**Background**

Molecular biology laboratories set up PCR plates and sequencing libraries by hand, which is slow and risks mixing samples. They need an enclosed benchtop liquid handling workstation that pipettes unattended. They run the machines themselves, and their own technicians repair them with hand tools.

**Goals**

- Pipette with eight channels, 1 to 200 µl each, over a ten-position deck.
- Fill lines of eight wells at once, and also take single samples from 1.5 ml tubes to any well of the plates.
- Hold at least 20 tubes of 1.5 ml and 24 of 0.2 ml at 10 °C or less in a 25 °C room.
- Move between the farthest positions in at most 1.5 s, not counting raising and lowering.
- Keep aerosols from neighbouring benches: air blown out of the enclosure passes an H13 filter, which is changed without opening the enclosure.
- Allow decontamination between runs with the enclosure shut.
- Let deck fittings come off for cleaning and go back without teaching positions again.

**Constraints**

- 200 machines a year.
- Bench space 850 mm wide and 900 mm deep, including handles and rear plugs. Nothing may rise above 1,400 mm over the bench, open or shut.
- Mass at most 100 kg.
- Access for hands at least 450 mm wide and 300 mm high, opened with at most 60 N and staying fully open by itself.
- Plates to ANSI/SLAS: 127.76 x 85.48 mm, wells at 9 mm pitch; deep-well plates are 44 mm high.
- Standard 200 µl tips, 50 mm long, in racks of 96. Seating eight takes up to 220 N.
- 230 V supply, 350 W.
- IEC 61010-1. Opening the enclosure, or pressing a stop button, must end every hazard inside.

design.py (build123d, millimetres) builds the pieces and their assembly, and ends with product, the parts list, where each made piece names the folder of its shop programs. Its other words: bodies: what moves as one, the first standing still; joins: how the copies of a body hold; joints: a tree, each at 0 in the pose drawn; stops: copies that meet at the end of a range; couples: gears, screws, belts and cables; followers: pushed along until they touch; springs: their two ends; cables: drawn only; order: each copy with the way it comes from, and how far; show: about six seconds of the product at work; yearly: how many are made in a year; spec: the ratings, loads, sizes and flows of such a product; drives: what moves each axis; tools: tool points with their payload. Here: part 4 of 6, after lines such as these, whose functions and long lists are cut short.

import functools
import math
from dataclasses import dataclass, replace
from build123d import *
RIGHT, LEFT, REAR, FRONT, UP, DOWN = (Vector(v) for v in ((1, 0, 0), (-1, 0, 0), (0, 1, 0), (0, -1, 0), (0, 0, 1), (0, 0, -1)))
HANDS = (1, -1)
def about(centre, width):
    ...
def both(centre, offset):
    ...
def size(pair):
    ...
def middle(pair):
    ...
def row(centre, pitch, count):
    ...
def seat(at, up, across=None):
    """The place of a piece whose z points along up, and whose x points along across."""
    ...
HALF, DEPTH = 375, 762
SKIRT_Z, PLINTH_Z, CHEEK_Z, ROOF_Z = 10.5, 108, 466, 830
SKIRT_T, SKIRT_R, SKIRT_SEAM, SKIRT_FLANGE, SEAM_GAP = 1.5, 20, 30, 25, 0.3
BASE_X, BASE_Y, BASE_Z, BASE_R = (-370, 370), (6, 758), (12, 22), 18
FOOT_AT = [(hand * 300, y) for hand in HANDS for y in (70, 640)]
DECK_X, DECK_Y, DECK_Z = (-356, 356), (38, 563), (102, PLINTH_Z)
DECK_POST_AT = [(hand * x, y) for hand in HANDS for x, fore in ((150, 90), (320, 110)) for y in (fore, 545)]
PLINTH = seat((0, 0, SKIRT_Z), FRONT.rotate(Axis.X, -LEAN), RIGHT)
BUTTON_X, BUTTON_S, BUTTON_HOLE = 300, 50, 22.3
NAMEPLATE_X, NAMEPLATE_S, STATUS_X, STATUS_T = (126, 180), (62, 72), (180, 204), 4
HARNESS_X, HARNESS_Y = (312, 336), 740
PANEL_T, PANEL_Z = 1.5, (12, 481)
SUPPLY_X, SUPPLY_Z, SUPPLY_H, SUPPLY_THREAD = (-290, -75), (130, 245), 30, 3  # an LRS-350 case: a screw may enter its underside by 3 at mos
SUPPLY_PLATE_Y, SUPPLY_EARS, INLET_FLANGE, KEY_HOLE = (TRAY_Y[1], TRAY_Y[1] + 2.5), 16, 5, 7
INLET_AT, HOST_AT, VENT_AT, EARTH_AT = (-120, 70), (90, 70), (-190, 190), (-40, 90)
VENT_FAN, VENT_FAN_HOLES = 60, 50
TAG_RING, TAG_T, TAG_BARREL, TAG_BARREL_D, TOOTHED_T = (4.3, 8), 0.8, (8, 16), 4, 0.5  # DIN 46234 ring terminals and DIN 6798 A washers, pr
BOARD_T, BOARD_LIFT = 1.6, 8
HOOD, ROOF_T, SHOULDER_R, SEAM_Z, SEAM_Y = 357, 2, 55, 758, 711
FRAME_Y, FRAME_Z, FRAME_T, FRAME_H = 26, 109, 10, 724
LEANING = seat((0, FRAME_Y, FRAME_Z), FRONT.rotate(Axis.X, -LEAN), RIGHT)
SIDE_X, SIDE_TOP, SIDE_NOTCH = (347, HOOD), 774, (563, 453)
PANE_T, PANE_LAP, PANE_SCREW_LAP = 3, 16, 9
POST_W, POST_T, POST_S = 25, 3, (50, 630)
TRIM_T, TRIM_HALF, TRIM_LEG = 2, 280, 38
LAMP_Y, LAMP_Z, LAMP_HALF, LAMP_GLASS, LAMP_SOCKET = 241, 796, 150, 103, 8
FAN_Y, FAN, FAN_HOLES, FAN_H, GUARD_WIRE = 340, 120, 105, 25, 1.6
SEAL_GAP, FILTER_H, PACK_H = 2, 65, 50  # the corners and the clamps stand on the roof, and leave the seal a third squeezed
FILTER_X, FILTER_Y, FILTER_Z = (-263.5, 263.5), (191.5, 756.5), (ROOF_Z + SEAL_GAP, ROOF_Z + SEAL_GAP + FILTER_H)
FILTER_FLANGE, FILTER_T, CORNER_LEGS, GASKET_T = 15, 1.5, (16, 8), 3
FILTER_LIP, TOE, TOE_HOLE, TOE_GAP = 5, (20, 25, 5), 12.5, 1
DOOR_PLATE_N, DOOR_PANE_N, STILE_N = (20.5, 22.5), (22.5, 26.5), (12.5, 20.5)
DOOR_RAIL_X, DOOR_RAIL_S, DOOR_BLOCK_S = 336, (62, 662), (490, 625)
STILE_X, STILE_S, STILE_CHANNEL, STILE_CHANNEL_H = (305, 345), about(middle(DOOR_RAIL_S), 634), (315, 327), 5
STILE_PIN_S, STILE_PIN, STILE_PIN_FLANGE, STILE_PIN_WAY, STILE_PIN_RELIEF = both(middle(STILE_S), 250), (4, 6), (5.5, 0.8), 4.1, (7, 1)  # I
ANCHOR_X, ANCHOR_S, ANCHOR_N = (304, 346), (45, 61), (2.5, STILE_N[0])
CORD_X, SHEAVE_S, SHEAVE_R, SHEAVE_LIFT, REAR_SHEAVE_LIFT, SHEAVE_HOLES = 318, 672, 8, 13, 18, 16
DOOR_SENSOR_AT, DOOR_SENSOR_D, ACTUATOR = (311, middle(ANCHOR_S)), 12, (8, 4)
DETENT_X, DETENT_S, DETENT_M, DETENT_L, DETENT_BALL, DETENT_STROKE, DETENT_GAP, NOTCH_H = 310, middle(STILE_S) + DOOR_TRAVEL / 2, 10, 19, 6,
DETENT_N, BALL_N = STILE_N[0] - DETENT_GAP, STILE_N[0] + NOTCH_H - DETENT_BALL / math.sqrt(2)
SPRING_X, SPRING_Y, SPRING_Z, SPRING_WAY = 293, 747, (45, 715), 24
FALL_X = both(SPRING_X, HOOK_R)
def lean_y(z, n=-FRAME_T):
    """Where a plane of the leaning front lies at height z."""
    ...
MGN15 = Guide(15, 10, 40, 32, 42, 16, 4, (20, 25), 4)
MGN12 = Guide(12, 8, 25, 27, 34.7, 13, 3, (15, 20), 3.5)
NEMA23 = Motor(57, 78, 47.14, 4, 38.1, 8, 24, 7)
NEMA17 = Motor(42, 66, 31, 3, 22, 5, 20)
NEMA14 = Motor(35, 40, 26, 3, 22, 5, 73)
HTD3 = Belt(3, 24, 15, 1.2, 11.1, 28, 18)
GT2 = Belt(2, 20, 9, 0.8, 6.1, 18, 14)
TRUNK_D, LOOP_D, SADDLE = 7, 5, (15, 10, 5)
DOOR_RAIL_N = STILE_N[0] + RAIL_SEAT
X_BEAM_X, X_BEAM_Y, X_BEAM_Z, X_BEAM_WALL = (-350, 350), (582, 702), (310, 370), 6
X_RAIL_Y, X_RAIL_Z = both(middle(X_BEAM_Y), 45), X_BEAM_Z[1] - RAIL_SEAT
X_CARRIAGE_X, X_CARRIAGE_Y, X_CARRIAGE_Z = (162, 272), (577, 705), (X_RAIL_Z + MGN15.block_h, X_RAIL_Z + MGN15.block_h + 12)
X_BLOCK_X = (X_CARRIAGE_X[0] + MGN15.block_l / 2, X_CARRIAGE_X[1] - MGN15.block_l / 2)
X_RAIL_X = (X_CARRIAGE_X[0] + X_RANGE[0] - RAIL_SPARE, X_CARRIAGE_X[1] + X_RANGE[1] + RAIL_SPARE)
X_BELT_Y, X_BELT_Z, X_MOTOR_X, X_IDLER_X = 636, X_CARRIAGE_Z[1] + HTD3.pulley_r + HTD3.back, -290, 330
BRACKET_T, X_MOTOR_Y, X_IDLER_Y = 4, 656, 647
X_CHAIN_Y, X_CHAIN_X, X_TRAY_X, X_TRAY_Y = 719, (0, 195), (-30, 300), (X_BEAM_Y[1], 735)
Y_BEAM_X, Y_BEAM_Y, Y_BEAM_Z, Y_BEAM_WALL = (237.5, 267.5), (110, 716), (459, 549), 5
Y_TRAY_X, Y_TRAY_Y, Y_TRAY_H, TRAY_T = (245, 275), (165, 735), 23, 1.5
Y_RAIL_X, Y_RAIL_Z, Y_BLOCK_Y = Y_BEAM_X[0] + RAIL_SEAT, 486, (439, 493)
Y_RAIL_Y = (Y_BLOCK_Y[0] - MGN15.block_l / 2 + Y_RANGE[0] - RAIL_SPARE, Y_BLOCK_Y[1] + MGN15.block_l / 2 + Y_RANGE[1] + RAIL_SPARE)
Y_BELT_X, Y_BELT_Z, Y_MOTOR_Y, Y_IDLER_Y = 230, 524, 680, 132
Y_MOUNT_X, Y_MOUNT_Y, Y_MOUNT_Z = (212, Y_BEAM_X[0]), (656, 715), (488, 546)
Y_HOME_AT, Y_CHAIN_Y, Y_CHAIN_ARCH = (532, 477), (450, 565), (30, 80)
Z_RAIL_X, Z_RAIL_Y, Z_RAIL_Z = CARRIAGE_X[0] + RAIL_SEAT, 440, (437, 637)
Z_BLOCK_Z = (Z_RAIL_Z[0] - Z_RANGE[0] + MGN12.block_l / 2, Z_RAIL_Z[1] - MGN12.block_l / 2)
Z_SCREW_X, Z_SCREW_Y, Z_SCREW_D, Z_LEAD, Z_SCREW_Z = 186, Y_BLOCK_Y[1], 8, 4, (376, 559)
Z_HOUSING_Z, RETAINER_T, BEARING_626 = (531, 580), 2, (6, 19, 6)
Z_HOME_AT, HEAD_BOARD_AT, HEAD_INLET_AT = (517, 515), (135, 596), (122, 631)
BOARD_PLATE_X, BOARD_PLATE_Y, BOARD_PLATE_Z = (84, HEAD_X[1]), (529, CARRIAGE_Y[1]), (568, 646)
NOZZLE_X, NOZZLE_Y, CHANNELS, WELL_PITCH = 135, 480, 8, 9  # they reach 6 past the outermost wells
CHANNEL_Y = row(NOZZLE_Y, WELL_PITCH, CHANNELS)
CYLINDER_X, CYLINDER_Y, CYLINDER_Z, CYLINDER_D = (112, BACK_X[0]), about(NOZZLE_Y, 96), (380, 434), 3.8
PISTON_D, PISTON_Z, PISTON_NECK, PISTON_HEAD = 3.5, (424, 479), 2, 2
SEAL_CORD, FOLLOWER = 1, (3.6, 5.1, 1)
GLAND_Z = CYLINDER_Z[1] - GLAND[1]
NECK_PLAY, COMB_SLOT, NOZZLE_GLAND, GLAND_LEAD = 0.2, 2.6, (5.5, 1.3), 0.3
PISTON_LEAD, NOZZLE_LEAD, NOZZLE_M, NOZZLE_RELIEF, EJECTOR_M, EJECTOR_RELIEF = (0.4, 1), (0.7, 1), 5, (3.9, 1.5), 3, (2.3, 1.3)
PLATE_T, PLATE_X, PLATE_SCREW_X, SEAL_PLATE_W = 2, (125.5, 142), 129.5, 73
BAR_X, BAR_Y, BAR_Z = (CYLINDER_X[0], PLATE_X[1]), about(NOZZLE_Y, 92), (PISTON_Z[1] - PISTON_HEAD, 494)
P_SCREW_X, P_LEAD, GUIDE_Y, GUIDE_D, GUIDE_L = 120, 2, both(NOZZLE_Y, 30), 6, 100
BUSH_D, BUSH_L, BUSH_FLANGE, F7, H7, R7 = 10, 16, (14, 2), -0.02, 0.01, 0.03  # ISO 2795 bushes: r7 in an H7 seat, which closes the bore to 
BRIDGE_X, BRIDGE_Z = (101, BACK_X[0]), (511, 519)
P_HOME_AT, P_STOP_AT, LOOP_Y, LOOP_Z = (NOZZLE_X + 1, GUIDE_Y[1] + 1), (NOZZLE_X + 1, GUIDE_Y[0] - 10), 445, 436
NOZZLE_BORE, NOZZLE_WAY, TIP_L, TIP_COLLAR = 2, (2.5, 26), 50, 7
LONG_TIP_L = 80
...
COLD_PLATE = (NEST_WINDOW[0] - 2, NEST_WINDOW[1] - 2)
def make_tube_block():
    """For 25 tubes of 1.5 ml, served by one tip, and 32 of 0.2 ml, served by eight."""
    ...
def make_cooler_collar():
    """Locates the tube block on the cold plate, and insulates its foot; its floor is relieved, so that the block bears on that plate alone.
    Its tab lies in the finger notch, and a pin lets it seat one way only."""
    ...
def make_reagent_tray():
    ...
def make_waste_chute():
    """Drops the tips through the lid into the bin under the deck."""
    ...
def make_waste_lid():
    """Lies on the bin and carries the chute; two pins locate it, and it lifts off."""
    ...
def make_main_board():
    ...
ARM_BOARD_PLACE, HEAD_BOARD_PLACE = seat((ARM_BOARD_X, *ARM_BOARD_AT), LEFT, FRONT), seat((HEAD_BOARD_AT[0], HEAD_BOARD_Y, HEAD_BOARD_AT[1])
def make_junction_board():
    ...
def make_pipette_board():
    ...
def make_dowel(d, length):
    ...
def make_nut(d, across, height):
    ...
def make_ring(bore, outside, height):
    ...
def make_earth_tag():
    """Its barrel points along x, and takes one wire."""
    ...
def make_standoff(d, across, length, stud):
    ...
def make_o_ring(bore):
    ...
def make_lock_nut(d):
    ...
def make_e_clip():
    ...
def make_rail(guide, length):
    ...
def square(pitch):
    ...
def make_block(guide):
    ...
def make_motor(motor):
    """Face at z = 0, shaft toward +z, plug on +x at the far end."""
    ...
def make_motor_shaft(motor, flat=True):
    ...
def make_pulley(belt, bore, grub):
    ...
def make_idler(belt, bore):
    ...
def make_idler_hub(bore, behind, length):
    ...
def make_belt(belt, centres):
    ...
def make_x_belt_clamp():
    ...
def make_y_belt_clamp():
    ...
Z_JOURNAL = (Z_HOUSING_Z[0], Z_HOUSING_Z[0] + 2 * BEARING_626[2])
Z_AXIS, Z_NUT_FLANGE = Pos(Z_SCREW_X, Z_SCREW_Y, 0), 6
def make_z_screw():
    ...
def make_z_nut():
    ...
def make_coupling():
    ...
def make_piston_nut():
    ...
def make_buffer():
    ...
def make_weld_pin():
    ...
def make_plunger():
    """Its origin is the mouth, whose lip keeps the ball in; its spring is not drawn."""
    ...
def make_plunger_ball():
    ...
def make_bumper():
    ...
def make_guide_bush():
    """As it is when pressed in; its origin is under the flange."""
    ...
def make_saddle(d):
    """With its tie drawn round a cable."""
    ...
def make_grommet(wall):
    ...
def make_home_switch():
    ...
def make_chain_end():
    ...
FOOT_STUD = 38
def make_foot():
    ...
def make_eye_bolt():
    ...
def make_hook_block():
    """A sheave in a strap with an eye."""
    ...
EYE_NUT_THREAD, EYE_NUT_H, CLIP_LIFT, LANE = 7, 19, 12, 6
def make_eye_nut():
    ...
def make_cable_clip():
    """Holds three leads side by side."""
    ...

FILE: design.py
@functools.cache
def make_sheave_block(lift):
    """A ball-bearing sheave between two cheeks on a base, with a slot where the cord may pass."""
    with BuildPart() as part:
        pad(Plane.XY, 2, centred((0, 0), (42, 10), 3), [*(disc(x, 0, CLEARANCE[3]) for x in both(0, SHEAVE_HOLES)), centred((0, 0), (25, 6), 2)])
        for face in (5, -3.2):
            pad(Plane.XZ.offset(-face), 1.8, outline([(-10, 1), (10, 1), (5, lift + 5, 3), (-5, lift + 5, 3)]))
        turned([(0, -4), (2, -4), (2, -3), (10, -3), (10, -1.8), (SHEAVE_R - 0.8, 0), (10, 1.8), (10, 3), (2, 3), (2, 4), (0, 4)], Plane(origin=(0, 0, lift), x_dir=RIGHT, z_dir=REAR))
    return part.part


DOOR_SENSOR_L, BUTTON_L, LABEL_T = 32, 30, 0.3


@functools.cache
def make_door_switch():
    with BuildPart() as part:
        turned([(0, -DOOR_SENSOR_L), (DOOR_SENSOR_D / 2, -DOOR_SENSOR_L), (DOOR_SENSOR_D / 2, 0), (7.5, 0), (7.5, 1.5), (0, 1.5)])
    return part.part


def make_actuator():
    with BuildPart() as part:
        pad(Plane.XY, ACTUATOR[1], disc(0, 0, ACTUATOR[0]))
    return part.part


@functools.cache
def make_power_button():
    with BuildPart() as part:
        turned([(0, -BUTTON_L), (11, -BUTTON_L), (11, 0), (12.5, 0), (12.5, 1), (11, 2.5), (9, 2.5), (9, 1.5), (8, 1.5), (8, 2.3), (0, 2.3)])
    return part.part


@functools.cache
def make_stop_switch():
    with BuildPart() as part:
        turned([(0, -BUTTON_L), (11, -BUTTON_L), (11, 0), (15, 0), (15, 6, 1), (10, 6), (10, 13), (0, 13)])
    return part.part


@functools.cache
def make_stop_knob():
    with BuildPart() as part:
        turned([(0, 13), (17.5, 13), (17.5, 21, 2), (11, 23), (10, 22), (0, 22)])
    return part.part


@piece(frame=PLINTH)
def make_button_plate():
    with BuildPart() as part:
        pad(top(0), LABEL_T, span((-BUTTON_X - 13.5, -BUTTON_X + 34), about(BUTTON_S, 27), 13.5), disc(-BUTTON_X, BUTTON_S, BUTTON_HOLE))
    return part.part


@piece(frame=PLINTH)
def make_nameplate():
    with BuildPart() as part:
        pad(top(0), 2 * LABEL_T, span(NAMEPLATE_X, NAMEPLATE_S, 1))
    return part.part


@piece(frame=PLINTH)
def make_status_light():
    """Taped behind the plinth; its lens fills the window beside the nameplate."""
    at, window = (middle(STATUS_X), middle(NAMEPLATE_S)), (size(STATUS_X), size(NAMEPLATE_S))
    with BuildPart() as part:
        pad(top(-SKIRT_T), -STATUS_T, centred(at, [s + 10 for s in window], 2))
        pad(top(-SKIRT_T), SKIRT_T, centred(at, [s - 0.4 for s in window], 0.5))
    return part.part


@piece(at=(middle(SUPPLY_X), SUPPLY_PLATE_Y[1], middle(SUPPLY_Z)))
def make_supply():
    with BuildPart() as part:
        pad(front(SUPPLY_PLATE_Y[1]), -SUPPLY_H, span(SUPPLY_X, SUPPLY_Z))
        pocket(front(SUPPLY_PLATE_Y[1] + SUPPLY_H), 12, span((SUPPLY_X[1] - 16, SUPPLY_X[1]), SUPPLY_Z))  # the terminal strip
        pocket(front(SUPPLY_PLATE_Y[1] + SUPPLY_H), 2, disc(SUPPLY_X[0] + 55, middle(SUPPLY_Z), 58))
        drill(part, [replace(bore, end="flat") for bore in tapped(SUPPLY_SCREWS, SUPPLY_THREAD)])
    return part.part


INLET_L, HOST_L = 45, 24


@piece(at=(INLET_AT[0], DEPTH, INLET_AT[1]))
def make_mains_inlet():
    with BuildPart() as part:
        pad(front(DEPTH), INLET_FLANGE, centred(INLET_AT, (50, 52), 4))
        pad(front(PANEL_Y + 1), INLET_L + PANEL_T + 1, centred(INLET_AT, (27, 47), 2))
        pocket(front(PANEL_Y + 1), 15, centred((INLET_AT[0], INLET_AT[1] - 12), (24, 17), 3))
        pad(front(PANEL_Y + 2), 1, centred((INLET_AT[0], INLET_AT[1] + 14), (16, 10), 1))  # the switch
        drill(part, clearance(INLET_SCREWS, start=PANEL_T))
    return part.part


@piece(at=(HOST_AT[0], DEPTH, HOST_AT[1]))
def make_host_socket():
    with BuildPart() as part:
        pad(front(DEPTH), 6, centred(HOST_AT, (37, 16), 5))
        pad(front(DEPTH), HOST_L, centred(HOST_AT, (18, 16), 2))
        pocket(front(DEPTH), 9, centred(HOST_AT, (8.5, 8), 1))
        drill(part, tapped(HOST_SCREWS, 6))
    return part.part


@functools.cache
def make_fan(width, holes, hole):
    with BuildPart() as part:
        pad(Plane.XY, FAN_H, centred((0, 0), (width, width), 4), [disc(0, 0, width - 4), *(disc(*at, hole) for at in square((holes, holes)))])
        pad(Plane.XY, FAN_H - 2, disc(0, 0, 0.4 * width))
        pad(Plane.XY.offset(4), 3, [Rot(0, 0, 360 / 7 * k) * outline([(0, -3), (width / 2 - 1.5, 0), (0.47 * width, 0.13 * width), (0, 3)]) for k in range(7)])
    return part.part


def make_fan_guard():
    eyes, reach = square((FAN_HOLES, FAN_HOLES)), FAN_HOLES / math.sqrt(2) - 3
    with BuildPart() as part:
        for d in range(FAN - 4, 20, -15):
            pad(Plane.XY, GUARD_WIRE, disc(0, 0, d + GUARD_WIRE), disc(0, 0, d - GUARD_WIRE))
        pad(Plane.XY, GUARD_WIRE, [*(Rot(0, 0, angle) * span(both(0, reach), about(0, GUARD_WIRE)) for angle in (45, -45)), *(disc(*at, 8) for at in eyes)], [disc(*at, 4.6) for at in eyes])
    return part.part


@piece(at=(0, LAMP_Y, ROOF_IN))
def make_lamp_batten():
    with BuildPart() as part:
        pad(top(ROOF_IN), -14, centred((0, LAMP_Y), (2 * LAMP_HALF, 30), 3))
        pad(top(ROOF_IN), -2, centred((0, LAMP_Y), (2 * LAMP_HALF + 44, 18), 3))
        for hand in HANDS:
            pad(side(hand * LAMP_GLASS), hand * 34, disc(LAMP_Y, LAMP_Z, 23))
            pad(side(hand * LAMP_HALF), -hand * 14, [disc(LAMP_Y, LAMP_Z, 20), span(about(LAMP_Y, 14), (LAMP_Z, ROOF_IN - 5))])
        pocket(side(-LAMP_GLASS - LAMP_SOCKET), 2 * (LAMP_GLASS + LAMP_SOCKET), disc(LAMP_Y, LAMP_Z, 16.1))
        drill(part, clearance(LAMP_STUDS))
    return part.part


@piece(at=(0, LAMP_Y, LAMP_Z))
def make_uv_tube():
    with BuildPart() as part:
        pad(side(-LAMP_GLASS - LAMP_SOCKET), 2 * (LAMP_GLASS + LAMP_SOCKET), disc(LAMP_Y, LAMP_Z, 16))
    return part.part


LIGHT_AT, LIGHT = (0, lean_y(ROOF_IN) + 25), (500, 14, 7)


@piece(at=(*LIGHT_AT, ROOF_IN - TRIM_T))
def make_light_strip():
    with BuildPart() as part:
        pad(top(ROOF_IN - TRIM_T), -LIGHT[2], centred(LIGHT_AT, LIGHT))
    return part.part


def filter_outline(inset, r=0):
    return span(*(about(middle(pair), size(pair) - 2 * inset) for pair in (FILTER_X, FILTER_Y)), r)


@piece(at=(0, middle(FILTER_Y), FILTER_Z[0]))
def make_filter_frame():
    """Four channels, with a lip for the clamps."""
    (z0, z1), short = FILTER_Z, 2 * CORNER_LEGS[0] + 2
    with BuildPart() as part:
        pad(top(z0), FILTER_H, filter_outline(0), filter_outline(FILTER_FLANGE))
        pocket(top(z0 + FILTER_T), FILTER_H - 2 * FILTER_T, filter_outline(FILTER_T))
        lips = [(size(FILTER_X) + 2 * FILTER_LIP, size(FILTER_Y) - short), (size(FILTER_X) - short, size(FILTER_Y) + 2 * FILTER_LIP)]
        pad(top(z0), FILTER_T, [centred((0, middle(FILTER_Y)), sizes) for sizes in lips], filter_outline(FILTER_FLANGE))
    return part.part


@piece(at=(0, middle(FILTER_Y), FILTER_Z[0]))
def make_filter_pack():
    """Potted to the frame's webs; the frame's depth under it is the plenum."""
    z = FILTER_Z[1] - FILTER_T
    with BuildPart() as part:
        pad(top(z), -PACK_H, filter_outline(FILTER_T))
        pocket(top(z), -8, [centred((u, middle(FILTER_Y)), (10, size(FILTER_Y) - 2 * FILTER_FLANGE - 8)) for u in row(0, 16, 30)])
    return part.part


@functools.cache
def make_filter_corner():
    with BuildPart() as part:
        pad(top(-(FILTER_H + SEAL_GAP) / 2), FILTER_H + SEAL_GAP, span((0, CORNER_LEGS[0]), (0, CORNER_LEGS[1])), span((FILTER_T, CORNER_LEGS[0]), (FILTER_T, CORNER_LEGS[1])))
    return part.part


@functools.cache
def make_filter_gasket():
    """One on each face of the cell, drawn free."""
    with BuildPart() as part:
        pad(Plane.XY, GASKET_T, filter_outline(0, 1), filter_outline(FILTER_FLANGE, 2))
    return part.part


@piece(at=(*CHUTE_AT, DECK_Z[1]))
def make_waste_bin():
    """Hangs in the deck by its rim."""
    def body(wall, mode):
        levels = ((BIN_FLOOR, LID_Z[0] - BIN[2] + wall), (BIN_MOUTH, LID_Z[0]))
        loft([top(z) * centred(CHUTE_AT, [s - 2 * wall for s in sizes], 16 - wall) for sizes, z in levels], ruled=True, mode=mode)
    with BuildPart() as part:
        pad(top(DECK_Z[1]), BIN_RIM, centred(CHUTE_AT, BIN, 12))
        body(0, Mode.ADD)
        body(BIN_WALL, Mode.SUBTRACT)
    return part.part


@piece(at=(*COOLER_AT, PLINTH_Z))
def make_cooler():
    (x, y), (z0, z1) = COOLER_AT, COOLER_Z
    with BuildPart() as part:
        pad(top(z0), z1 - z0, centred(COOLER_AT, (124, 84), 4), [disc(u, y, 8) for u in both(x, 63)])
        pad(top(z1), COLD_Z - z1, centred(COOLER_AT, COLD_PLATE, 8))
        pad(top(PLINTH_Z), z0 - PLINTH_Z, [disc(at.X, at.Y, 16) for at, _ in COOLER_SCREWS.axes])
        pad(top(z0), -12, [centred((u, y), (2, 70)) for u in row(x, 8, 8)])
        drill(part, tapped(COOLER_SCREWS))
    return part.part


@functools.cache
def make_deep_well_plate():
    with BuildPart() as part:
        pad(Plane.XY, 3, centred((0, 0), SLAS, SLAS_R))
        pad(Plane.XY, DEEP_WELL_H - 14, centred((0, 0), (125, 81), 2))
        pad(Plane.XY, DEEP_WELL_H, centred((0, 0), (118, 81), 2))
        pocket(Plane.XY.offset(3), DEEP_WELL_H - 6, [outline([(x - 1.5, hand * 40.6), (x + 1.5, hand * 40.6), (x, hand * 38.5)]) for x in row(0, WELL_PITCH, 13) for hand in HANDS])
        pocket(Plane.XY.offset(2), DEEP_WELL_H, [disc(*at, 7.8) for at in wells()])
    return part.part


@functools.cache
def make_tip_rack():
    w, d = RACK
    with BuildPart() as part:
        pad(Plane.XY, RACK_T, centred((0, 0), RACK), [disc(*at, 5.5) for at in wells()])
        for face in (d / 2, 2 - d / 2):
            pad(Plane.XZ.offset(-face), 2, outline([(-w / 2, -7), (w / 2, -7), (w / 2, 6), (w / 2 - 4, 10), (4 - w / 2, 10), (-w / 2, 6)]), [span(about(x, 2), (RACK_T, 11)) for x in both(0, 6)])
    return part.part


@functools.cache
def make_tips(length):
    with BuildPart() as tip:
        turned([(0, TIP_COLLAR - length), (0.6, TIP_COLLAR - length), (2.5, -6), (2.5, 0.3), (3.3, 0.3), (3.3, TIP_COLLAR), (2.65, TIP_COLLAR), (2.13, -2), (0, -2)])
    with BuildPart() as part:
        pad(Plane.XY, 0.6, centred((0, 0), (107, 71)), [disc(*at, 4.9) for at in wells()])  # the 96 tips are loose
        with Locations(*wells()):
            add(tip.part)
    return part.part


def earth_stack(stud, *levels):
    """What lies on an earth stud, from the sheet outward. A level is the ways that its tags point; they lie between toothed washers, under a nut of their own."""
    (at, way), lift, stack = stud.axes[0], stud.grip, []
    washer, nut = ("Earth washer", TOOTHED_T, RIGHT), ("Earth nut", NUT[stud.d][1], RIGHT)
    for tags in levels:
        for name, height, across in (washer, *(("Earth tag", TAG_T, tag) for tag in tags), washer, nut):
            stack.append((name, seat(at + way * lift, way, across)))
            lift += height
    return stack


# The inlet's earth lies lowest on the tray's stud, and is held on its own, as IEC 61010-1 asks; the supply's and the rear panel's lie above it
TRAY_EARTH, PANEL_EARTH = earth_stack(EARTH_STUD, [LEFT], [UP, RIGHT]), earth_stack(PANEL_EARTH_STUD, [RIGHT])
EARTH_PLACES = {name: [place for other, place in TRAY_EARTH + PANEL_EARTH if other == name] for name in ("Earth washer", "Earth tag", "Earth nut")}
X_MOTOR_PLACE, Y_MOTOR_PLACE = seat((X_MOTOR_X, X_MOTOR_Y, X_BELT_Z), FRONT, DOWN), seat((Y_MOUNT_X[0], Y_MOTOR_Y, Y_BELT_Z), RIGHT, FRONT)
Z_MOTOR_PLACE, P_MOTOR_PLACE = seat((Z_SCREW_X, Z_SCREW_Y, Z_HOUSING_Z[1]), DOWN, LEFT), seat((P_SCREW_X, NOZZLE_Y, BRIDGE_Z[1]), DOWN, FRONT)
X_PULLEY_PLACE, X_IDLER_PLACE = (seat((x, X_BELT_Y, X_BELT_Z), FRONT, UP) for x in (X_MOTOR_X, X_IDLER_X))
Y_PULLEY_PLACE, Y_IDLER_PLACE = seat((Y_BELT_X, Y_MOTOR_Y, Y_BELT_Z), RIGHT, UP), seat((Y_BELT_X, Y_IDLER_Y, Y_BELT_Z), LEFT, UP)
POWER_PLACE, STOP_PLACE = PLINTH * Pos(-BUTTON_X, BUTTON_S, 0), PLINTH * Pos(BUTTON_X, BUTTON_S, 0)
GROMMET_AT = [*((*X_SENSOR_WAY, z) for z in (X_BEAM_Z[0], X_BEAM_Z[1] - X_BEAM_WALL)), *((*at, DECK_Z[0]) for at in DECK_WAYS)]
WALL_LANES, ROOF_LANES = row(middle(HARNESS_X), LANE, 3), row(272, LANE, 3)
CABLE_CLIPS = [*(seat((WALL_LANES[1], WALL_Y, z), FRONT, RIGHT) for z in (500, 720)), *(seat((ROOF_LANES[1], y, ROOF_IN), DOWN, RIGHT) for y in (560, 440, 310))]
FILTER_CORNERS = [seat((hand * (FILTER_X[1] + FILTER_T), middle(FILTER_Y) + end * (size(FILTER_Y) / 2 + FILTER_T), (ROOF_Z + FILTER_Z[1]) / 2), UP * hand * end, LEFT * hand) for hand in HANDS for end in HANDS]

if __name__ == "__main__":
    assembly = Compound(children=[
        placed(make_base_plate),  # Base plate-1
        *[Pos(x, y, 0) * make_foot() for x, y in FOOT_AT],  # Levelling foot
        *[Pos(x, y, BASE_Z[1]) * make_standoff(5, 10, DECK_Z[0] - BASE_Z[1], 8) for x, y in DECK_POST_AT],  # Deck standoff
        *[Pos(hand * SPRING_X, SPRING_Y, BASE_Z[1]) * make_eye_bolt() for hand in HANDS],  # Eye bolt
        *[Pos(shift, 0, 0) * placed(make_upright) for shift in (0, -2 * UPRIGHT_MID)],  # Upright
        placed(make_deck),  # Deck-1
        placed(make_plinth_front),  # Plinth front-1
        *[Pos(0, y, z) * placed(make_plinth_strip) for y, z in ((0, 0), (STRIP_SHIFT, PLINTH_Z - SKIRT_T - SKIRT_Z))],  # Plinth strip
        placed(make_right_cheek),  # Right cheek-1
        placed(make_left_cheek),  # Left cheek-1
        *[Pos(shift, 0, 0) * placed(make_cheek_cap) for shift in (0, CAP_W - 2 * HALF)],  # Cheek cap
        POWER_PLACE * Pos(0, 0, LABEL_T) * make_power_button(),  # Power button-1
        STOP_PLACE * make_stop_switch(),  # Stop switch-1
        STOP_PLACE * make_stop_knob(),  # Stop knob-1
        *[place * Pos(0, 0, -SKIRT_T - 3) * make_nut(22, 25, 3) for place in (POWER_PLACE, STOP_PLACE)],  # Panel nut
        placed(make_button_plate),  # Button plate-1
        placed(make_nameplate),  # Nameplate-1
        placed(make_status_light),  # Status light-1
        placed(make_housing_front),  # Housing front-1
        placed(make_ledge),  # Ledge-1
        placed(make_electronics_tray),  # Electronics tray-1
        placed(make_supply_plate),  # Supply plate-1
        placed(make_supply),  # Power supply-1
        *SUPPLY_STUDS.nuts(),  # Supply nut
        placed(make_main_board),  # Main board-1
        *[seat(at, -way) * make_ring(3, CLINCH[3][0], BOARD_LIFT) for at, way in standoff_axes(MAIN_SCREWS)],  # Tray standoff
        *[place * make_ring(*TAG_RING, TOOTHED_T) for place in EARTH_PLACES["Earth washer"]],  # Earth washer
        *[place * make_earth_tag() for place in EARTH_PLACES["Earth tag"]],  # Earth tag
        *[place * make_nut(EARTH_STUD.d, *NUT[EARTH_STUD.d]) for place in EARTH_PLACES["Earth nut"]],  # Earth nut
        placed(make_rear_panel),  # Rear panel-1
        placed(make_mains_inlet),  # Mains inlet-1
        *INLET_SCREWS.nuts(),  # Inlet nut
        placed(make_host_socket),  # Host socket-1
        seat((VENT_AT[0], DEPTH, VENT_AT[1]), FRONT, RIGHT) * make_fan(VENT_FAN, VENT_FAN_HOLES, 4),  # Vent fan-1
        *PANEL_SCREWS.clinch_nuts(),  # Cheek nut
        placed(make_x_beam),  # X beam-1
        *[Pos(*at) * make_grommet(X_BEAM_WALL) for at in GROMMET_AT],  # Grommet
        *[Pos(middle(X_RAIL_X), y, X_RAIL_Z) * make_rail(MGN15, size(X_RAIL_X)) for y in X_RAIL_Y],  # X rail
        *[Pos(x, y, X_RAIL_Z) * make_block(MGN15) for y in X_RAIL_Y for x in X_BLOCK_X],  # X block
        *[seat(at, up, along) * make_stop_block() for seats, up, along in STOPS.values() for at in seats],  # Stop block
        *[place * make_bumper() for place in BUMPERS],  # Bumper
        *[seat(at, up, along) * make_saddle(TRUNK_D) for at, up, along in TRUNK_TIES.values()],  # Trunk saddle
        *[seat(at, up, along) * make_saddle(LOOP_D) for at, up, along in LOOP_TIES.values()],  # Loop saddle
        *[seat(at, up, across) * make_home_switch() for at, up, across, _ in HOMES.values()],  # Home switch
        *[seat(flag, -up, across) * make_flag() for _, up, across, flag in HOMES.values()],  # Flag
        placed(make_x_carriage),  # X carriage-1
        *[Pos(0, y - X_RAIL_Y[0], 0) * placed(make_riser) for y in X_RAIL_Y],  # Riser
        placed(make_x_motor_bracket),  # X motor bracket-1
        X_MOTOR_PLACE * make_motor(NEMA23),  # X motor-1
        X_MOTOR_PLACE * Rot(0, 0, 180) * make_motor_shaft(NEMA23),  # X motor shaft-1
        X_PULLEY_PLACE * make_pulley(HTD3, NEMA23.shaft, X_GRUB.d),  # X pulley-1
        placed(make_x_idler_bracket),  # X idler bracket-1
        X_IDLER_PLACE * make_idler_hub(X_AXLE.d, X_IDLER_Y - X_BELT_Y, X_HUB_L),  # X idler hub-1
        seat((X_IDLER_X, X_IDLER_Y + BRACKET_T, X_BELT_Z), REAR) * make_lock_nut(X_AXLE.d),  # X axle nut-1
        X_IDLER_PLACE * make_idler(HTD3, X_AXLE.d),  # X idler-1
        seat(((X_MOTOR_X + X_IDLER_X) / 2, X_BELT_Y, X_BELT_Z), FRONT, RIGHT) * make_belt(HTD3, X_IDLER_X - X_MOTOR_X),  # X belt-1
        placed(make_x_belt_clamp),  # X belt clamp-1
        placed(make_x_chain_tray),  # X chain tray-1
        *X_CHAIN_FOOT.clinch_nuts(),  # X tray nut
        *[Pos(x, X_CHAIN_Y, z) * make_chain_end() for x, z in zip(X_CHAIN_X, (X_TRAY_Z, X_CARRIAGE_Z[1]))],  # X chain end
        placed(make_y_beam),  # Y beam-1
        placed(make_y_cover),  # Y cover-1
        placed(make_beam_cap),  # Beam cap-1
        placed(make_y_chain_tray),  # Y chain tray-1
        *[seat((middle(Y_TRAY_X), y, z), UP, REAR) * make_chain_end() for y, z in zip(Y_CHAIN_Y, (Y_TRAY_Z, CHAIN_SHELF_Z))],  # Y chain end
        seat((Y_RAIL_X, middle(Y_RAIL_Y), Y_RAIL_Z), LEFT, REAR) * make_rail(MGN15, size(Y_RAIL_Y)),  # Y rail-1
        *[seat((Y_RAIL_X, y, Y_RAIL_Z), LEFT, REAR) * make_block(MGN15) for y in Y_BLOCK_Y],  # Y block
        placed(make_y_motor_mount),  # Y motor mount-1
        Y_MOTOR_PLACE * make_motor(NEMA17),  # Y motor-1
        Y_MOTOR_PLACE * Rot(0, 0, -90) * make_motor_shaft(NEMA17),  # Y motor shaft-1
        Y_PULLEY_PLACE * make_pulley(GT2, NEMA17.shaft, Y_GRUB.d),  # Y pulley-1
        Y_IDLER_PLACE * make_idler_hub(Y_AXLE.d, Y_BEAM_X[0] - Y_BELT_X, Y_HUB_L),  # Y idler hub-1
        seat((Y_BEAM_X[0] + Y_BEAM_WALL, Y_IDLER_Y, Y_BELT_Z), RIGHT) * make_lock_nut(Y_AXLE.d),  # Y axle nut-1
        Y_IDLER_PLACE * make_idler(GT2, Y_AXLE.d),  # Y idler-1
        seat((Y_BELT_X, (Y_MOTOR_Y + Y_IDLER_Y) / 2, Y_BELT_Z), RIGHT, REAR) * make_belt(GT2, Y_MOTOR_Y - Y_IDLER_Y),  # Y belt-1
        *[place * make_junction_board() for place in (ARM_BOARD_PLACE, HEAD_BOARD_PLACE)],  # Junction board
        *[seat(at, -way) * make_standoff(3, 5.5, BOARD_LIFT, 5) for at, way in standoff_axes(ARM_BOARD_SCREWS)],  # Arm standoff
        placed(make_y_carriage),  # Y carriage-1
        placed(make_belt_jaw),  # Belt jaw-1
        placed(make_y_belt_clamp),  # Y belt clamp-1
        placed(make_chain_arm),  # Chain arm-1
        *Y_CHAIN_HEAD.clinch_nuts(),  # Chain arm nut

        seat((Z_RAIL_X, Z_RAIL_Y, middle(Z_RAIL_Z)), LEFT, UP) * make_rail(MGN12, size(Z_RAIL_Z)),  # Z rail-1
        *[seat((Z_RAIL_X, Z_RAIL_Y, z), LEFT, UP) * make_block(MGN12) for z in Z_BLOCK_Z],  # Z block
        placed(make_z_housing),  # Z housing-1
        placed(make_bearing_retainer),  # Bearing retainer-1
        *[Z_AXIS * Pos(0, 0, z) * make_ring(BEARING_626[0], 10.2, BEARING_626[2]) for z in (Z_JOURNAL[0], middle(Z_JOURNAL))],  # Z bearing inner
        *[Z_AXIS * Pos(0, 0, z) * make_ring(10.8, *BEARING_626[1:]) for z in (Z_JOURNAL[0], middle(Z_JOURNAL))],  # Z bearing outer
        Z_AXIS * Pos(0, 0, Z_JOURNAL[1]) * make_nut(6, 10, 3),  # Z lock nut-1
        placed(make_z_screw),  # Z lead screw-1
        placed(make_z_nut),  # Z lead nut-1
        placed(make_coupling),  # Coupling-1
        Z_MOTOR_PLACE * make_motor(NEMA17),  # Z motor-1
        Z_MOTOR_PLACE * make_motor_shaft(NEMA17),  # Z motor shaft-1
        placed(make_z_slide),  # Z slide-1
        placed(make_head_cover),  # Head cover-1
        placed(make_board_plate),  # Board plate-1
        seat((HEAD_INLET_AT[0], BOARD_PLATE_Y[1], HEAD_INLET_AT[1]), FRONT) * make_grommet(size(BOARD_PLATE_Y)),  # Head grommet-1
        *[seat(at, -way) * make_standoff(3, 5.5, BOARD_LIFT, 5) for at, way in standoff_axes(HEAD_BOARD_SCREWS)],  # Head standoff
        placed(make_pipette_plate),  # Pipette plate-1
        placed(make_cylinder_block),  # Cylinder block-1
        *[Pos(NOZZLE_X, y, GLAND_Z + SEAL_CORD / 2) * make_o_ring(PISTON_D) for y in CHANNEL_Y],  # Piston seal
        *[Pos(NOZZLE_X, y, GLAND_Z + SEAL_CORD) * make_ring(*FOLLOWER) for y in CHANNEL_Y],  # Seal follower
        *[Pos(NOZZLE_X, y, GLAND_Z + SEAL_CORD + FOLLOWER[2]) * make_seal_spring() for y in CHANNEL_Y],  # Seal spring
        *[Pos(NOZZLE_X, y, CYLINDER_Z[0] + NOZZLE_GLAND[1] / 2) * make_o_ring(NOZZLE_RELIEF[0] - 0.1) for y in CHANNEL_Y],  # Nozzle seal
        placed(make_seal_plate),  # Seal plate-1
        *[Pos(NOZZLE_X, y, CYLINDER_Z[0]) * make_nozzle() for y in CHANNEL_Y],  # Nozzle
        *[Pos(P_SCREW_X, y, BRIDGE_Z[1] - GUIDE_L) * make_dowel(GUIDE_D + F7, GUIDE_L) for y in GUIDE_Y],  # Guide rod
        *[Pos(NOZZLE_X, y, PISTON_Z[0]) * make_piston() for y in CHANNEL_Y],  # Piston
        *[Pos(NOZZLE_X, y, PISTON_Z[1]) * make_piston_spring() for y in CHANNEL_Y],  # Piston spring
        placed(make_piston_bar),  # Piston bar-1
        placed(make_piston_comb),  # Piston comb-1
        *[Pos(P_SCREW_X, y, BAR_Z[1]) * make_guide_bush() for y in GUIDE_Y],  # Guide bush
        Pos(*P_STOP_AT, BRIDGE_Z[0] - P_STOP_L) * make_dowel(4, P_STOP_L),  # Stop pin-1
        placed(make_motor_bridge),  # Motor bridge-1
        P_MOTOR_PLACE * make_motor(NEMA14),  # Piston motor-1
        P_MOTOR_PLACE * make_motor_shaft(NEMA14, False),  # Piston lead screw-1
        placed(make_piston_nut),  # Piston lead nut-1
        placed(make_ejector_plate),  # Ejector plate-1
        *[Pos(NOZZLE_X, y, EJECTOR_Z) * make_ejector_rod() for y in EJECTOR_Y],  # Ejector rod
        *[Pos(NOZZLE_X, y, CLIP_Z) * make_e_clip() for y in EJECTOR_Y],  # Ejector clip
        *[Pos(NOZZLE_X, y, SPRING_SEAT_Z) * make_ejector_spring() for y in EJECTOR_Y],  # Ejector spring
        *[seat((NOZZLE_X, y, EJECTOR_Z - PLATE_T), DOWN) * make_nut(3, *NUT[3]) for y in EJECTOR_Y],  # Ejector nut
        placed(make_pipette_board),  # Pipette board-1
        *[seat(at, -way) * make_standoff(3, 5.5, BOARD_LIFT, 5) for at, way in standoff_axes(PIPETTE_BOARD_SCREWS)],  # Pipette standoff
        placed(make_pipette_cover),  # Pipette cover-1
        placed(make_roof),  # Roof-1
        *[Pos(shift, 0, 0) * placed(make_stud_strip) for shift in (0, 3 * ROOF_T - 2 * HOOD)],  # Stud strip
        placed(make_right_side),  # Right side-1
        placed(make_left_side),  # Left side-1
        *[Pos(shift, 0, 0) * placed(make_side_pane) for shift in (0, PANE_T - 2 * SIDE_X[0])],  # Side pane
        placed(make_rear_wall),  # Rear wall-1
        placed(make_nut_strip),  # Nut strip-1
        *WALL_SCREWS.clinch_nuts(),  # Strip nut
        *[place * make_cable_clip() for place in CABLE_CLIPS],  # Cable clip
        *ROOF_STUDS.nuts(),  # Roof nut
        *WALL_STUDS.nuts(),  # Wall nut
        *FLANGE_STUDS.nuts(),  # Flange nut
        placed(make_lamp_batten),  # Lamp batten-1
        placed(make_uv_tube),  # UV tube-1
        *LAMP_STUDS.nuts(),  # Lamp nut
        seat((0, FAN_Y, ROOF_IN), DOWN, RIGHT) * make_fan(FAN, FAN_HOLES, 4.4),  # Filter fan-1
        seat((0, FAN_Y, ROOF_IN - FAN_H), DOWN, RIGHT) * make_fan_guard(),  # Fan guard-1
        *FAN_STUDS.nuts(),  # Fan nut
        *[seat((hand * FALL_X[0], SHEAVE_Y, ROOF_IN), DOWN, REAR) * make_sheave_block(REAR_SHEAVE_LIFT) for hand in HANDS],  # Rear sheave
        *[seat((hand * FALL_X[1], SPRING_Y, ROOF_IN), DOWN, RIGHT) * make_eye_nut() for hand in HANDS],  # Eye nut
        *SHEAVE_STUDS.nuts(),  # Sheave nut
        placed(make_filter_frame),  # Filter frame-1
        *[place * make_filter_corner() for place in FILTER_CORNERS],  # Filter corner
        placed(make_filter_pack),  # Filter pack-1
        *[Pos(0, 0, z) * make_filter_gasket() for z in (ROOF_Z, FILTER_Z[1])],  # Filter gasket
        *[seat(at, UP, outward) * make_filter_clamp() for at, outward in TOES],  # Filter clamp
        *FILTER_SCREWS.clinch_nuts(),  # Filter nut
        placed(make_front_frame),  # Front frame-1
        *[LEANING * Pos(hand * SIDE_X[0], middle(POST_S), -FRAME_T) * Rot(0, 0, 90 - 90 * hand) * make_corner_post() for hand in HANDS],  # Corner post
        placed(make_header),  # Header-1
        placed(make_light_strip),  # Light strip-1
        placed(make_sill),  # Sill-1
        *[LEANING * seat((hand * CORD_X, SHEAVE_S, -FRAME_T - 2), UP, REAR) * make_sheave_block(SHEAVE_LIFT) for hand in HANDS],  # Front sheave
        LEANING * Pos(*DOOR_SENSOR_AT, 0) * make_door_switch(),  # Door switch-1
        LEANING * Pos(*DOOR_SENSOR_AT, -FRAME_T - 4) * make_nut(DOOR_SENSOR_D, 17, 4),  # Door switch nut-1
        LEANING * Pos(*DOOR_SENSOR_AT, ANCHOR_N[0]) * make_actuator(),  # Door actuator-1
        *[seat(at, -way) * make_buffer() for at, way in DOOR_BUFFERS],  # Buffer
        *[LEANING * Pos(hand * DETENT_X, DETENT_S, DETENT_N) * make_plunger() for hand in HANDS],  # Detent
        *[LEANING * Pos(hand * DETENT_X, DETENT_S, BALL_N) * make_plunger_ball() for hand in HANDS],  # Detent ball
        *[LEANING * seat((hand * DOOR_RAIL_X, s, DOOR_RAIL_N), DOWN, REAR) * make_block(MGN12) for hand in HANDS for s in DOOR_BLOCK_S],  # Door block
        *[LEANING * Pos(-x, s, 0) * make_float_bush() for x, s in DOOR_BLOCK_HOLES],  # Float bush
        *[LEANING * seat((hand * DOOR_RAIL_X, middle(DOOR_RAIL_S), DOOR_RAIL_N), DOWN, REAR) * make_rail(MGN12, size(DOOR_RAIL_S)) for hand in HANDS],  # Door rail
        placed(make_door_rim),  # Door rim-1
        placed(make_door_plate),  # Door plate-1
        placed(make_door_pane),  # Door pane-1
        *[LEANING * seat((hand * DOOR_RAIL_X, s, DOOR_PLATE_N[0]), DOWN) * make_weld_pin() for hand in HANDS for s in STILE_PIN_S],  # Stile pin
        *[LEANING * Pos(hand * middle(STILE_X), middle(STILE_S), middle(STILE_N)) * Rot(0, 0, 90 - 90 * hand) * make_door_stile() for hand in HANDS],  # Door stile
        *[LEANING * Pos(hand * DOOR_RAIL_X, middle(ANCHOR_S), ANCHOR_N[0]) * Rot(0, 0, 90 - 90 * hand) * make_cord_anchor() for hand in HANDS],  # Cord anchor
        placed(make_handle),  # Handle-1
        *[Pos(hand * SPRING_X, SPRING_Y, SPRING_Z[0]) * make_door_spring() for hand in HANDS],  # Door spring
        *[Pos(hand * SPRING_X, SPRING_Y, SPRING_Z[1]) * make_hook_block() for hand in HANDS],  # Hook block
        placed(make_wide_carrier),  # Wide carrier-1
        placed(make_narrow_carrier),  # Narrow carrier-1
        *[Pos(0, y - WIDE_LEG_Y[0], 0) * placed(make_wide_leg) for y in WIDE_LEG_Y],  # Wide leg
        *[Pos(0, y - NARROW_LEG_Y[0], 0) * placed(make_narrow_leg) for y in NARROW_LEG_Y[:2]],  # Narrow leg
        placed(make_carrier_back),  # Carrier back-1
        placed(make_cooler),  # Cooler-1
        placed(make_cooler_collar),  # Cooler collar-1
        placed(make_tube_block),  # Tube block-1
        *[Pos(x, y, NEST_Z) * make_tip_holder() for x, y in HOLDER_AT],  # Tip holder
        *[Pos(x, y, HOLDER_TOP - GRID_T) * make_rack_grid() for x, y in HOLDER_AT[:2]],  # Rack grid
        Pos(*HOLDER_AT[0], HOLDER_TOP) * make_tip_rack(),  # Green tip rack-1
        Pos(*HOLDER_AT[1], HOLDER_TOP) * make_tip_rack(),  # Blue tip rack-1
        placed(make_plate_block),  # Plate block-1
        Pos(*HOLDER_AT[0], HOLDER_TOP + RACK_T) * make_tips(TIP_L),  # Tips-1
        Pos(*HOLDER_AT[2], HOLDER_TOP + PLATE_BLOCK[2]) * make_tips(LONG_TIP_L),  # Long tips-1
        *[Pos(x, y, NEST_Z) * make_deep_well_plate() for x, y in DEEP_WELL_AT],  # Deep-well plate
        placed(make_reagent_tray),  # Reagent tray-1
        placed(make_waste_bin),  # Waste bin-1
        placed(make_waste_lid),  # Waste lid-1
        placed(make_waste_chute),  # Waste chute-1
        *UPRIGHT_SCREWS.copies(),  # Upright screw
        *DECK_SCREWS.copies(),  # Deck screw
        *PLINTH_SCREWS.copies(),  # Plinth screw
        *CHEEK_SCREWS.copies(),  # Cheek screw
        *TRAY_SCREWS.copies(),  # Tray screw
        *HOUSING_SCREWS.copies(),  # Housing screw
        *LEDGE_SCREWS.copies(),  # Ledge screw
        *PANEL_SCREWS.copies(),  # Panel screw
        *WALL_SCREWS.copies(),  # Wall screw
        *SUPPLY_SCREWS.copies(),  # Supply screw
        *SUPPLY_STUDS.copies(),  # Supply stud
        *MAIN_SCREWS.copies(),  # Main board screw
        *EARTH_STUD.copies(),  # Earth stud
        *PANEL_EARTH_STUD.copies(),  # Panel earth stud
        *INLET_SCREWS.copies(),  # Inlet screw
        *HOST_SCREWS.copies(),  # Socket screw
        *VENT_SCREWS.copies(),  # Vent fan screw
        *X_BEAM_SCREWS.copies(),  # X beam screw
        *X_RAIL_SCREWS.copies(),  # X rail screw
        *X_BLOCK_SCREWS.copies(),  # X block screw
        *RISER_SCREWS.copies(),  # Riser screw
        *X_MOTOR_SCREWS.copies(),  # X motor screw
        *X_BRACKET_SCREWS.copies(),  # X bracket screw
        *X_TENSION_SCREWS.copies(),  # X tension screw
        *X_AXLE.copies(),  # X idler axle
        *X_GRUB.copies(),  # X pulley screw
        *X_CLAMP_SCREWS.copies(),  # X clamp screw
        *X_TRAY_SCREWS.copies(),  # X tray screw
        *X_CHAIN_FOOT.copies(),  # X chain foot screw
        *X_CHAIN_HEAD.copies(),  # X chain head screw
        *ARM_BOLTS.copies(),  # Arm bolt
        *Y_RAIL_SCREWS.copies(),  # Y rail screw
        *Y_BLOCK_SCREWS.copies(),  # Y block screw
        *Y_MOTOR_SCREWS.copies(),  # Y motor screw
        *Y_MOUNT_SCREWS.copies(),  # Y mount screw
        *Y_AXLE.copies(),  # Y idler axle
        *Y_GRUB.copies(),  # Y pulley screw
        *JAW_SCREWS.copies(),  # Jaw screw
        *Y_CLAMP_SCREWS.copies(),  # Y clamp screw
        *CAP_SCREW.copies(),  # Cap screw
        *Y_TRAY_SCREWS.copies(),  # Y tray screw
        *Y_CHAIN_FOOT.copies(),  # Y chain foot screw
        *Y_CHAIN_HEAD.copies(),  # Y chain head screw
        *CHAIN_ARM_SCREWS.copies(),  # Chain arm screw
        *ARM_BOARD_SCREWS.copies(),  # Arm board screw
        *Z_RAIL_SCREWS.copies(),  # Z rail screw
        *Z_BLOCK_SCREWS.copies(),  # Z block screw
        *Z_MOTOR_SCREWS.copies(),  # Z motor screw
        *Z_HOUSING_SCREWS.copies(),  # Z housing screw
        *Z_GRUBS.copies(),  # Coupling screw
        *Z_NUT_SCREWS.copies(),  # Z nut screw
        *HEAD_FRONT_SCREWS.copies(),  # Head front screw
        *HEAD_REAR_SCREWS.copies(),  # Head rear screw
        *HEAD_BOARD_SCREWS.copies(),  # Head board screw
        *PIPETTE_SCREWS.copies(),  # Pipette screw

        *CYLINDER_SCREWS.copies(),  # Cylinder screw
        *BRIDGE_SCREWS.copies(),  # Bridge screw
        *SEAL_SCREWS.copies(),  # Seal screw
        *COMB_SCREWS.copies(),  # Comb screw
        *P_MOTOR_SCREWS.copies(),  # Piston motor screw
        *P_NUT_SCREWS.copies(),  # Piston nut screw
        *PIPETTE_FRONT_SCREWS.copies(),  # Pipette front screw
        *PIPETTE_REAR_SCREWS.copies(),  # Pipette rear screw
        *PIPETTE_BOARD_SCREWS.copies(),  # Pipette board screw
        *ROOF_STUDS.copies(),  # Roof stud
        *WALL_STUDS.copies(),  # Wall stud
        *PANE_SCREWS.copies(),  # Pane screw
        *LAMP_STUDS.copies(),  # Lamp stud
        *FAN_STUDS.copies(),  # Fan stud
        *SHEAVE_STUDS.copies(),  # Sheave stud
        *CORD_STUDS.copies(),  # Cord stud
        *FILTER_SCREWS.copies(),  # Filter screw
        *POST_SCREWS.copies(),  # Post screw
        *SIDE_SCREWS.copies(),  # Side screw
        *HEADER_SCREWS.copies(),  # Header screw
        *SILL_SCREWS.copies(),  # Sill screw
        *HOOD_SCREWS.copies(),  # Hood screw
        *DOOR_RAIL_SCREWS.copies(),  # Door rail screw
        *DOOR_BLOCK_SCREWS.copies(),  # Door block screw
        *ANCHOR_SCREWS.copies(),  # Anchor screw
        *HANDLE_SCREWS.copies(),  # Handle screw
        *SHEAVE_SCREWS.copies(),  # Sheave screw
        *WIDE_TOP_SCREWS.copies(),  # Wide carrier screw
        *NARROW_TOP_SCREWS.copies(),  # Narrow carrier screw
        *LEG_SCREWS.copies(),  # Leg screw
        *COOLER_SCREWS.copies(),  # Cooler screw
        *RACK_SCREWS.copies(),  # Rack pin
        *CHUTE_SCREWS.copies(),  # Chute screw
        *BOARD_PLATE_SCREWS.copies(),  # Board plate screw
        *FLANGE_STUDS.copies(),  # Flange stud
        *UPRIGHT_PINS.copies(),  # Upright pin
        *X_BEAM_PINS.copies(),  # X beam pin
        *RISER_PINS.copies(),  # Riser pin
        *PIPETTE_PINS.copies(),  # Pipette pin
        *SEAL_PINS.copies(),  # Seal pin
        *WIDE_PINS.copies(),  # Wide carrier pin
        *NARROW_PINS.copies(),  # Narrow carrier pin
        *COLLAR_PIN.copies(),  # Collar pin
        *LID_PINS.copies(),  # Lid pin
        *STOP_SCREWS["X stop"].copies(),  # X stop screw
        *STOP_SCREWS["X striker"].copies(),  # X striker screw
        *STOP_SCREWS["Y stop"].copies(),  # Y stop screw
        *STOP_SCREWS["Y striker"].copies(),  # Y striker screw
        *STOP_SCREWS["Z stop"].copies(),  # Z stop screw
        *TIE_SCREWS["Carriage"].copies(),  # Carriage saddle screw
        *TIE_SCREWS["Riser"].copies(),  # Riser saddle screw
        *TIE_SCREWS["Beam"].copies(),  # Beam saddle screw
        *TIE_SCREWS["Head"].copies(),  # Head saddle screw
        *TIE_SCREWS["Bridge"].copies(),  # Bridge saddle screw
        *HOME_SCREWS["X"].copies(),  # X switch screw
        *FLAG_SCREWS["X"].copies(),  # X flag screw
        *HOME_SCREWS["Y"].copies(),  # Y switch screw
        *FLAG_SCREWS["Y"].copies(),  # Y flag screw
        *HOME_SCREWS["Z"].copies(),  # Z switch screw
        *FLAG_SCREWS["Z"].copies(),  # Z flag screw
        *HOME_SCREWS["Piston"].copies(),  # Piston switch screw
        *FLAG_SCREWS["Piston"].copies(),  # Piston flag screw
    ])


# ================================================================ The product
def made(material, finish, *names):
    return {name: {"folder": name.lower().replace(" ", "_"), "material": material, "finish": finish} for name in names}


def bought(what, finish, grams=0, material="steel", threads=(), **more):
    return {"bought": what, "finish": finish, "material": material, **({"grams": grams} if grams else {}), **({"threads": list(threads)} if threads else {}), **more}


def thread(d, start, end, male=False, pitch=0):
    return {"male": male, "d": d, "pitch": pitch or PITCH[d], "from": list(start), "to": list(end)}


def threads_of(make):
    make()
    return [thread(bore.tap, bore.at, bore.at + bore.way * bore.tap_depth) for bore in make.bores if bore.tap]


def block_threads(guide):
    return [thread(3, (x, y, guide.block_h), (x, y, guide.block_h - guide.thread)) for x, y in square(guide.holes)]


def motor_threads(motor):
    return [thread(motor.screw, (x, y, 0), (x, y, -motor.thread)) for x, y in square((motor.holes, motor.holes))]


def pulley_thread(belt, bore, d):
    return [thread(d, (belt.hub / 2, 0, -belt.width / 2 - 6), (bore / 2, 0, -belt.width / 2 - 6))]


def standoff_threads(d, length, stud):
    return [thread(d, (0, 0, 0), (0, 0, -stud), True), thread(d, (0, 0, length), (0, 0, length - min(2.5 * d, length - 2)))]


def named(name, *numbers):
    return [f"{name}-{k}" for k in numbers or (1,)]


def every(name, count):
    return named(name, *range(1, count + 1))


def one(*names):
    return [f"{name}-1" for name in names]


def screws(*groups):
    return [name for group in groups for name in group.names]


def put(copies, way, travel):
    return {"put": [copies] if isinstance(copies, str) else copies, "from": way, "travel": travel}


def drive_in(*groups, travel=0):
    """One step for each way that the screws of a joint go in."""
    steps = []
    for group in groups:
        for way in {tuple(round(c, 6) for c in way): way for _, way in group.axes}.values():
            steps.append(put([name for name, axis in zip(group.names, group.axes) if (axis[1] - way).length < 1e-5], -way, travel or group.length + 10))
    return steps


def press_in(*groups):
    return [put(group.names, -group.axes[0][1], group.length + 5) for group in groups]


def nuts_on(name, group, travel=15):
    ways = {tuple(round(c, 6) for c in way): way for _, way in group.axes}.values()
    return [put([f"{name}-{k + 1}" for k, axis in enumerate(group.axes) if (axis[1] - way).length < 1e-5], way, travel) for way in ways]


def stack_up(stack):
    """Washers, tags and nuts go onto an earth stud one by one."""
    return [put(f"{name}-{EARTH_PLACES[name].index(place) + 1}", Plane(place).z_dir, 20) for name, place in stack]


def screw_rails(group, guide, blocks, centres, shift):
    """The screws that the blocks cover go in last, with the blocks pushed along their rails."""
    way = shift.normalized()
    covered = [name for name, (at, _) in zip(group.names, group.axes) if any(abs((at - Vector(centre)).dot(way)) < guide.block_l / 2 + 4 for centre in centres)]
    out = -group.axes[0][1]
    return [put([name for name in group.names if name not in covered], out, 25), {**put(covered, out, 25), "aside": dict.fromkeys(blocks, shift)}]


def first(*copies):
    return {"put": list(copies)}


def aside(name, steps, way, travel):
    """Built on the bench, then put in as one."""
    return [{"group": name, "steps": steps}, put(f"@{name}", way, travel)]


def on_side(hand, *groups):
    return [name for group in groups for name, (at, _) in zip(group.names, group.axes) if at.X * hand > 0]


def flank_studs(hand):
    return on_side(hand, ROOF_STUDS, WALL_STUDS)


def upright_pins(hand):
    return on_side(hand, UPRIGHT_PINS, X_BEAM_PINS)


def pressed(copies, into):
    return [[copy, into, "press"] for copy in copies]


AL, AL_SHEET, AL_PROFILE, STEEL, STAINLESS = "aluminium 6061-T6", "aluminium 5052-H32", "aluminium 6063-T6", "steel DC01", "stainless steel 304"
TEAL, SLATE, SILVER, BLACK = "#2a8fa8 paint", "#474a55 paint", "anodised aluminium", "#141416 anodised aluminium"
X_GUIDE, Y_GUIDE, Z_GUIDE, DOOR_GUIDE = (f"linear guide {name}, rail {size(length):g} with two blocks"
                                         for name, length in (("MGN15C", X_RAIL_X), ("MGN15C", Y_RAIL_Y), ("MGN12C", Z_RAIL_Z), ("MGN12C", DOOR_RAIL_S)))
HEPA_CELL = f"HEPA H13 filter cell {size(FILTER_X):g} x {size(FILTER_Y):g} x {FILTER_H}, its pack of {PACK_H} potted in an aluminium frame with a clamping lip and two gaskets"
X_MOTOR = "closed-loop stepper motor NEMA 23, 1.3 N m, with 1000-line encoder and RS-485 drive with its own logic supply, 24 V 3 A"
Y_MOTOR = "closed-loop stepper motor NEMA 17, 0.45 N m, with 1000-line encoder and RS-485 drive with its own logic supply, 24 V 1.5 A"
P_MOTOR, Z_LEAD_SCREW = "stepper motor NEMA 14, 0.18 N m 0.8 A, with lead screw Tr5 x 2 and anti-backlash nut", "lead screw Tr8 x 4, ends machined, with anti-backlash nut"
X_IDLER, Y_IDLER = "idler pulley HTD 3M, 24 teeth, on two sealed ball bearings", "idler pulley GT2, 20 teeth, on two sealed ball bearings"
PLUNGER = f"ball plunger M{DETENT_M} x {DETENT_L} with a locking patch, acetal ball {DETENT_BALL}, sprung with 20 to 40 N over {DETENT_STROKE}"
STOP_BUTTON, UV_LAMP = "emergency stop button 22 mm, twist to release, 2 positive-opening NC 24 V 3 A", "UV-C lamp 24 V 6 W on a batten with its ballast"

pieces = {
    **made(AL, "aluminium", "Base plate", "Upright", "X beam"),
    **made(AL, SILVER, "X carriage", "Riser", "Y beam", "Beam cap", "Y motor mount", "Y carriage", "Belt jaw", "Z housing", "Z slide", "Pipette plate", "Cylinder block", "Piston bar",
           "Motor bridge", "Ejector plate", "Stop block", "Board plate", "Door stile", "Cord anchor", "Filter clamp", "Handle", "Carrier back", "Tip holder", "Rack grid", "Plate block", "Tube block", "Reagent tray"),
    **made(AL, BLACK, "Deck", "Wide carrier", "Narrow carrier", "Wide leg", "Narrow leg"),
    **made(AL, TEAL, "Front frame"),
    **made(AL_SHEET, SILVER, "X chain tray", "Y cover", "Y chain tray", "Chain arm"),
    **made(AL_SHEET, BLACK, "Waste lid"),
    **made(AL_SHEET, SLATE, "Housing front", "Ledge", "Rear panel", "Rear wall", "Nut strip", "Header", "Sill"),
    **made(AL_SHEET, TEAL, "Roof", "Stud strip", "Door plate"),
    **made(AL_PROFILE, TEAL, "Door rim", "Corner post"),
    **made(STEEL, SLATE, "Plinth front", "Plinth strip", "Right cheek", "Left cheek", "Cheek cap"),
    **made("galvanised steel DX51D", "zinc steel", "Electronics tray", "Supply plate"),
    **made("mild steel S235", "zinc steel", "X motor bracket", "X idler bracket"),
    **made(STAINLESS, "stainless steel", "Flag", "Bearing retainer", "Head cover", "Pipette cover", "Seal plate", "Piston comb", "Ejector spring", "Piston spring", "Seal spring"),
    **made("spring steel", "zinc steel", "Door spring"),
    **made("stainless steel 303", "stainless steel", "Nozzle", "Ejector rod", "Float bush"),
    **made("stainless steel 316", "stainless steel", "Piston"),
    **made("ABS", TEAL, "Right side", "Left side"),
    **made("acrylic", "clear", "Side pane", "Door pane"),
    **made("acetal (POM)", "white plastic", "Cooler collar", "Waste chute"),
    **made("FR4", "green plastic", "Main board", "Junction board", "Pipette board"),
    **{group.name: {"bought": group.bought} for group in FASTENERS},
    **{name: {"bought": what} for what, names in {
        "ISO7040 M5": ["X axle nut"], "ISO10511 M4": ["Y axle nut"], "ISO4032 M4": ["Earth nut", "Supply nut", "Roof nut", "Wall nut", "Flange nut", "Lamp nut", "Fan nut"],
        "ISO4032 M3": ["Sheave nut", "Ejector nut", "Inlet nut"], "ISO4035 M6x0.75": ["Z lock nut"], "CLINCH M4": ["Cheek nut", "Filter nut"], "CLINCH M3": ["X tray nut", "Chain arm nut", "Strip nut"],
        f"STANDOFF M3x{BOARD_LIFT}": ["Tray standoff"], "BEARING 626": ["Z bearing inner", "Z bearing outer"], "DIN6799 3.2": ["Ejector clip"], f"ISO2338 4x{P_STOP_L}": ["Stop pin"]}.items() for name in names},
    "Piston seal": {"bought": f"ORING {PISTON_D}x{SEAL_CORD}", "material": "rubber FKM"}, "Nozzle seal": {"bought": "ORING 3.8x1", "material": "rubber FKM"},
    "Seal follower": bought("PTFE washer {} x {} x {}".format(*FOLLOWER), "white plastic", 0, "PTFE"),
    "Levelling foot": bought("levelling foot M10, 40 mm, with rubber pad and a locking patch on its stud", "black plastic", 70, threads=[thread(10, (0, 0, BASE_Z[0]), (0, 0, FOOT_STUD), True)]),
    "Deck standoff": bought("hexagon spacer M5 x 80, male and female", "zinc steel", 53, threads=standoff_threads(5, DECK_Z[0] - BASE_Z[1], 8)),
    **{name: bought("hexagon spacer M3 x 8, male and female", "brass", 2, "brass", standoff_threads(3, BOARD_LIFT, 5)) for name in ("Arm standoff", "Head standoff", "Pipette standoff")},
    "Eye bolt": bought("eye bolt M4", "zinc steel", 8, threads=[thread(4, (0, 0, 0), (0, 0, -8), True)]),
    "Eye nut": bought("eye nut M4", "stainless steel", 4, threads=[thread(4, (0, 0, 0), (0, 0, EYE_NUT_THREAD))]),
    "Hook block": bought("micro sheave block 14 mm with an eye, for cord", "stainless steel", 4),
    "Cable clip": bought("self-adhesive cable clip for three leads", "black plastic", 2, "PA6"),
    **{name: bought(f"screw-on cable saddle, with its tie round a cable of {d}", "black plastic", 1, "PA6") for name, d in (("Trunk saddle", TRUNK_D), ("Loop saddle", LOOP_D))},
    "Power button": bought("latching push button switch 22 mm, 24 V 3 A", "stainless steel", 30, threads=[thread(22, (0, 0, 0), (0, 0, -15), True, 1)]),
    "Stop switch": bought(STOP_BUTTON, "stainless steel", 40, threads=[thread(22, (0, 0, 0), (0, 0, -15), True, 1)]),
    "Stop knob": bought(STOP_BUTTON, "#c01820 paint", 15, "aluminium"),
    "Panel nut": bought("panel nut M22 x 1", "zinc steel", 4, threads=[thread(22, (0, 0, 0), (0, 0, 3), pitch=1)]),
    "Button plate": bought("self-adhesive legend plate for a 22 mm button", "#2aa8c0 plastic", 1, "PET"),
    "Nameplate": bought(f"self-adhesive nameplate {size(NAMEPLATE_X)} x {size(NAMEPLATE_S)}", "#2aa8c0 plastic", 1, "PET"),
    "Status light": bought("self-adhesive LED module 24 V 0.5 W with a flat lens", "#d8d4cc plastic", 4, "PC"),
    "Power supply": bought("enclosed power supply 230 V to 24 V 350 W, with fan", "aluminium", 760, "aluminium", threads_of(make_supply)),
    "Earth tag": bought("crimp ring terminal M4 for one wire of 1.5 mm2, DIN 46234", "tin", 0, "copper"),
    "Earth washer": bought("toothed lock washer M4, DIN 6798 A", "zinc steel"),
    **{name: bought(f"slit rubber grommet for a 12 mm hole in a wall of {wall}", "black rubber", 1, "rubber EPDM") for name, wall in (("Grommet", X_BEAM_WALL), ("Head grommet", size(BOARD_PLATE_Y)))},
    "Mains inlet": bought("IEC C14 mains inlet with switch, fuse 4 A and filter, 250 V", "black plastic", 90, "PA6"),
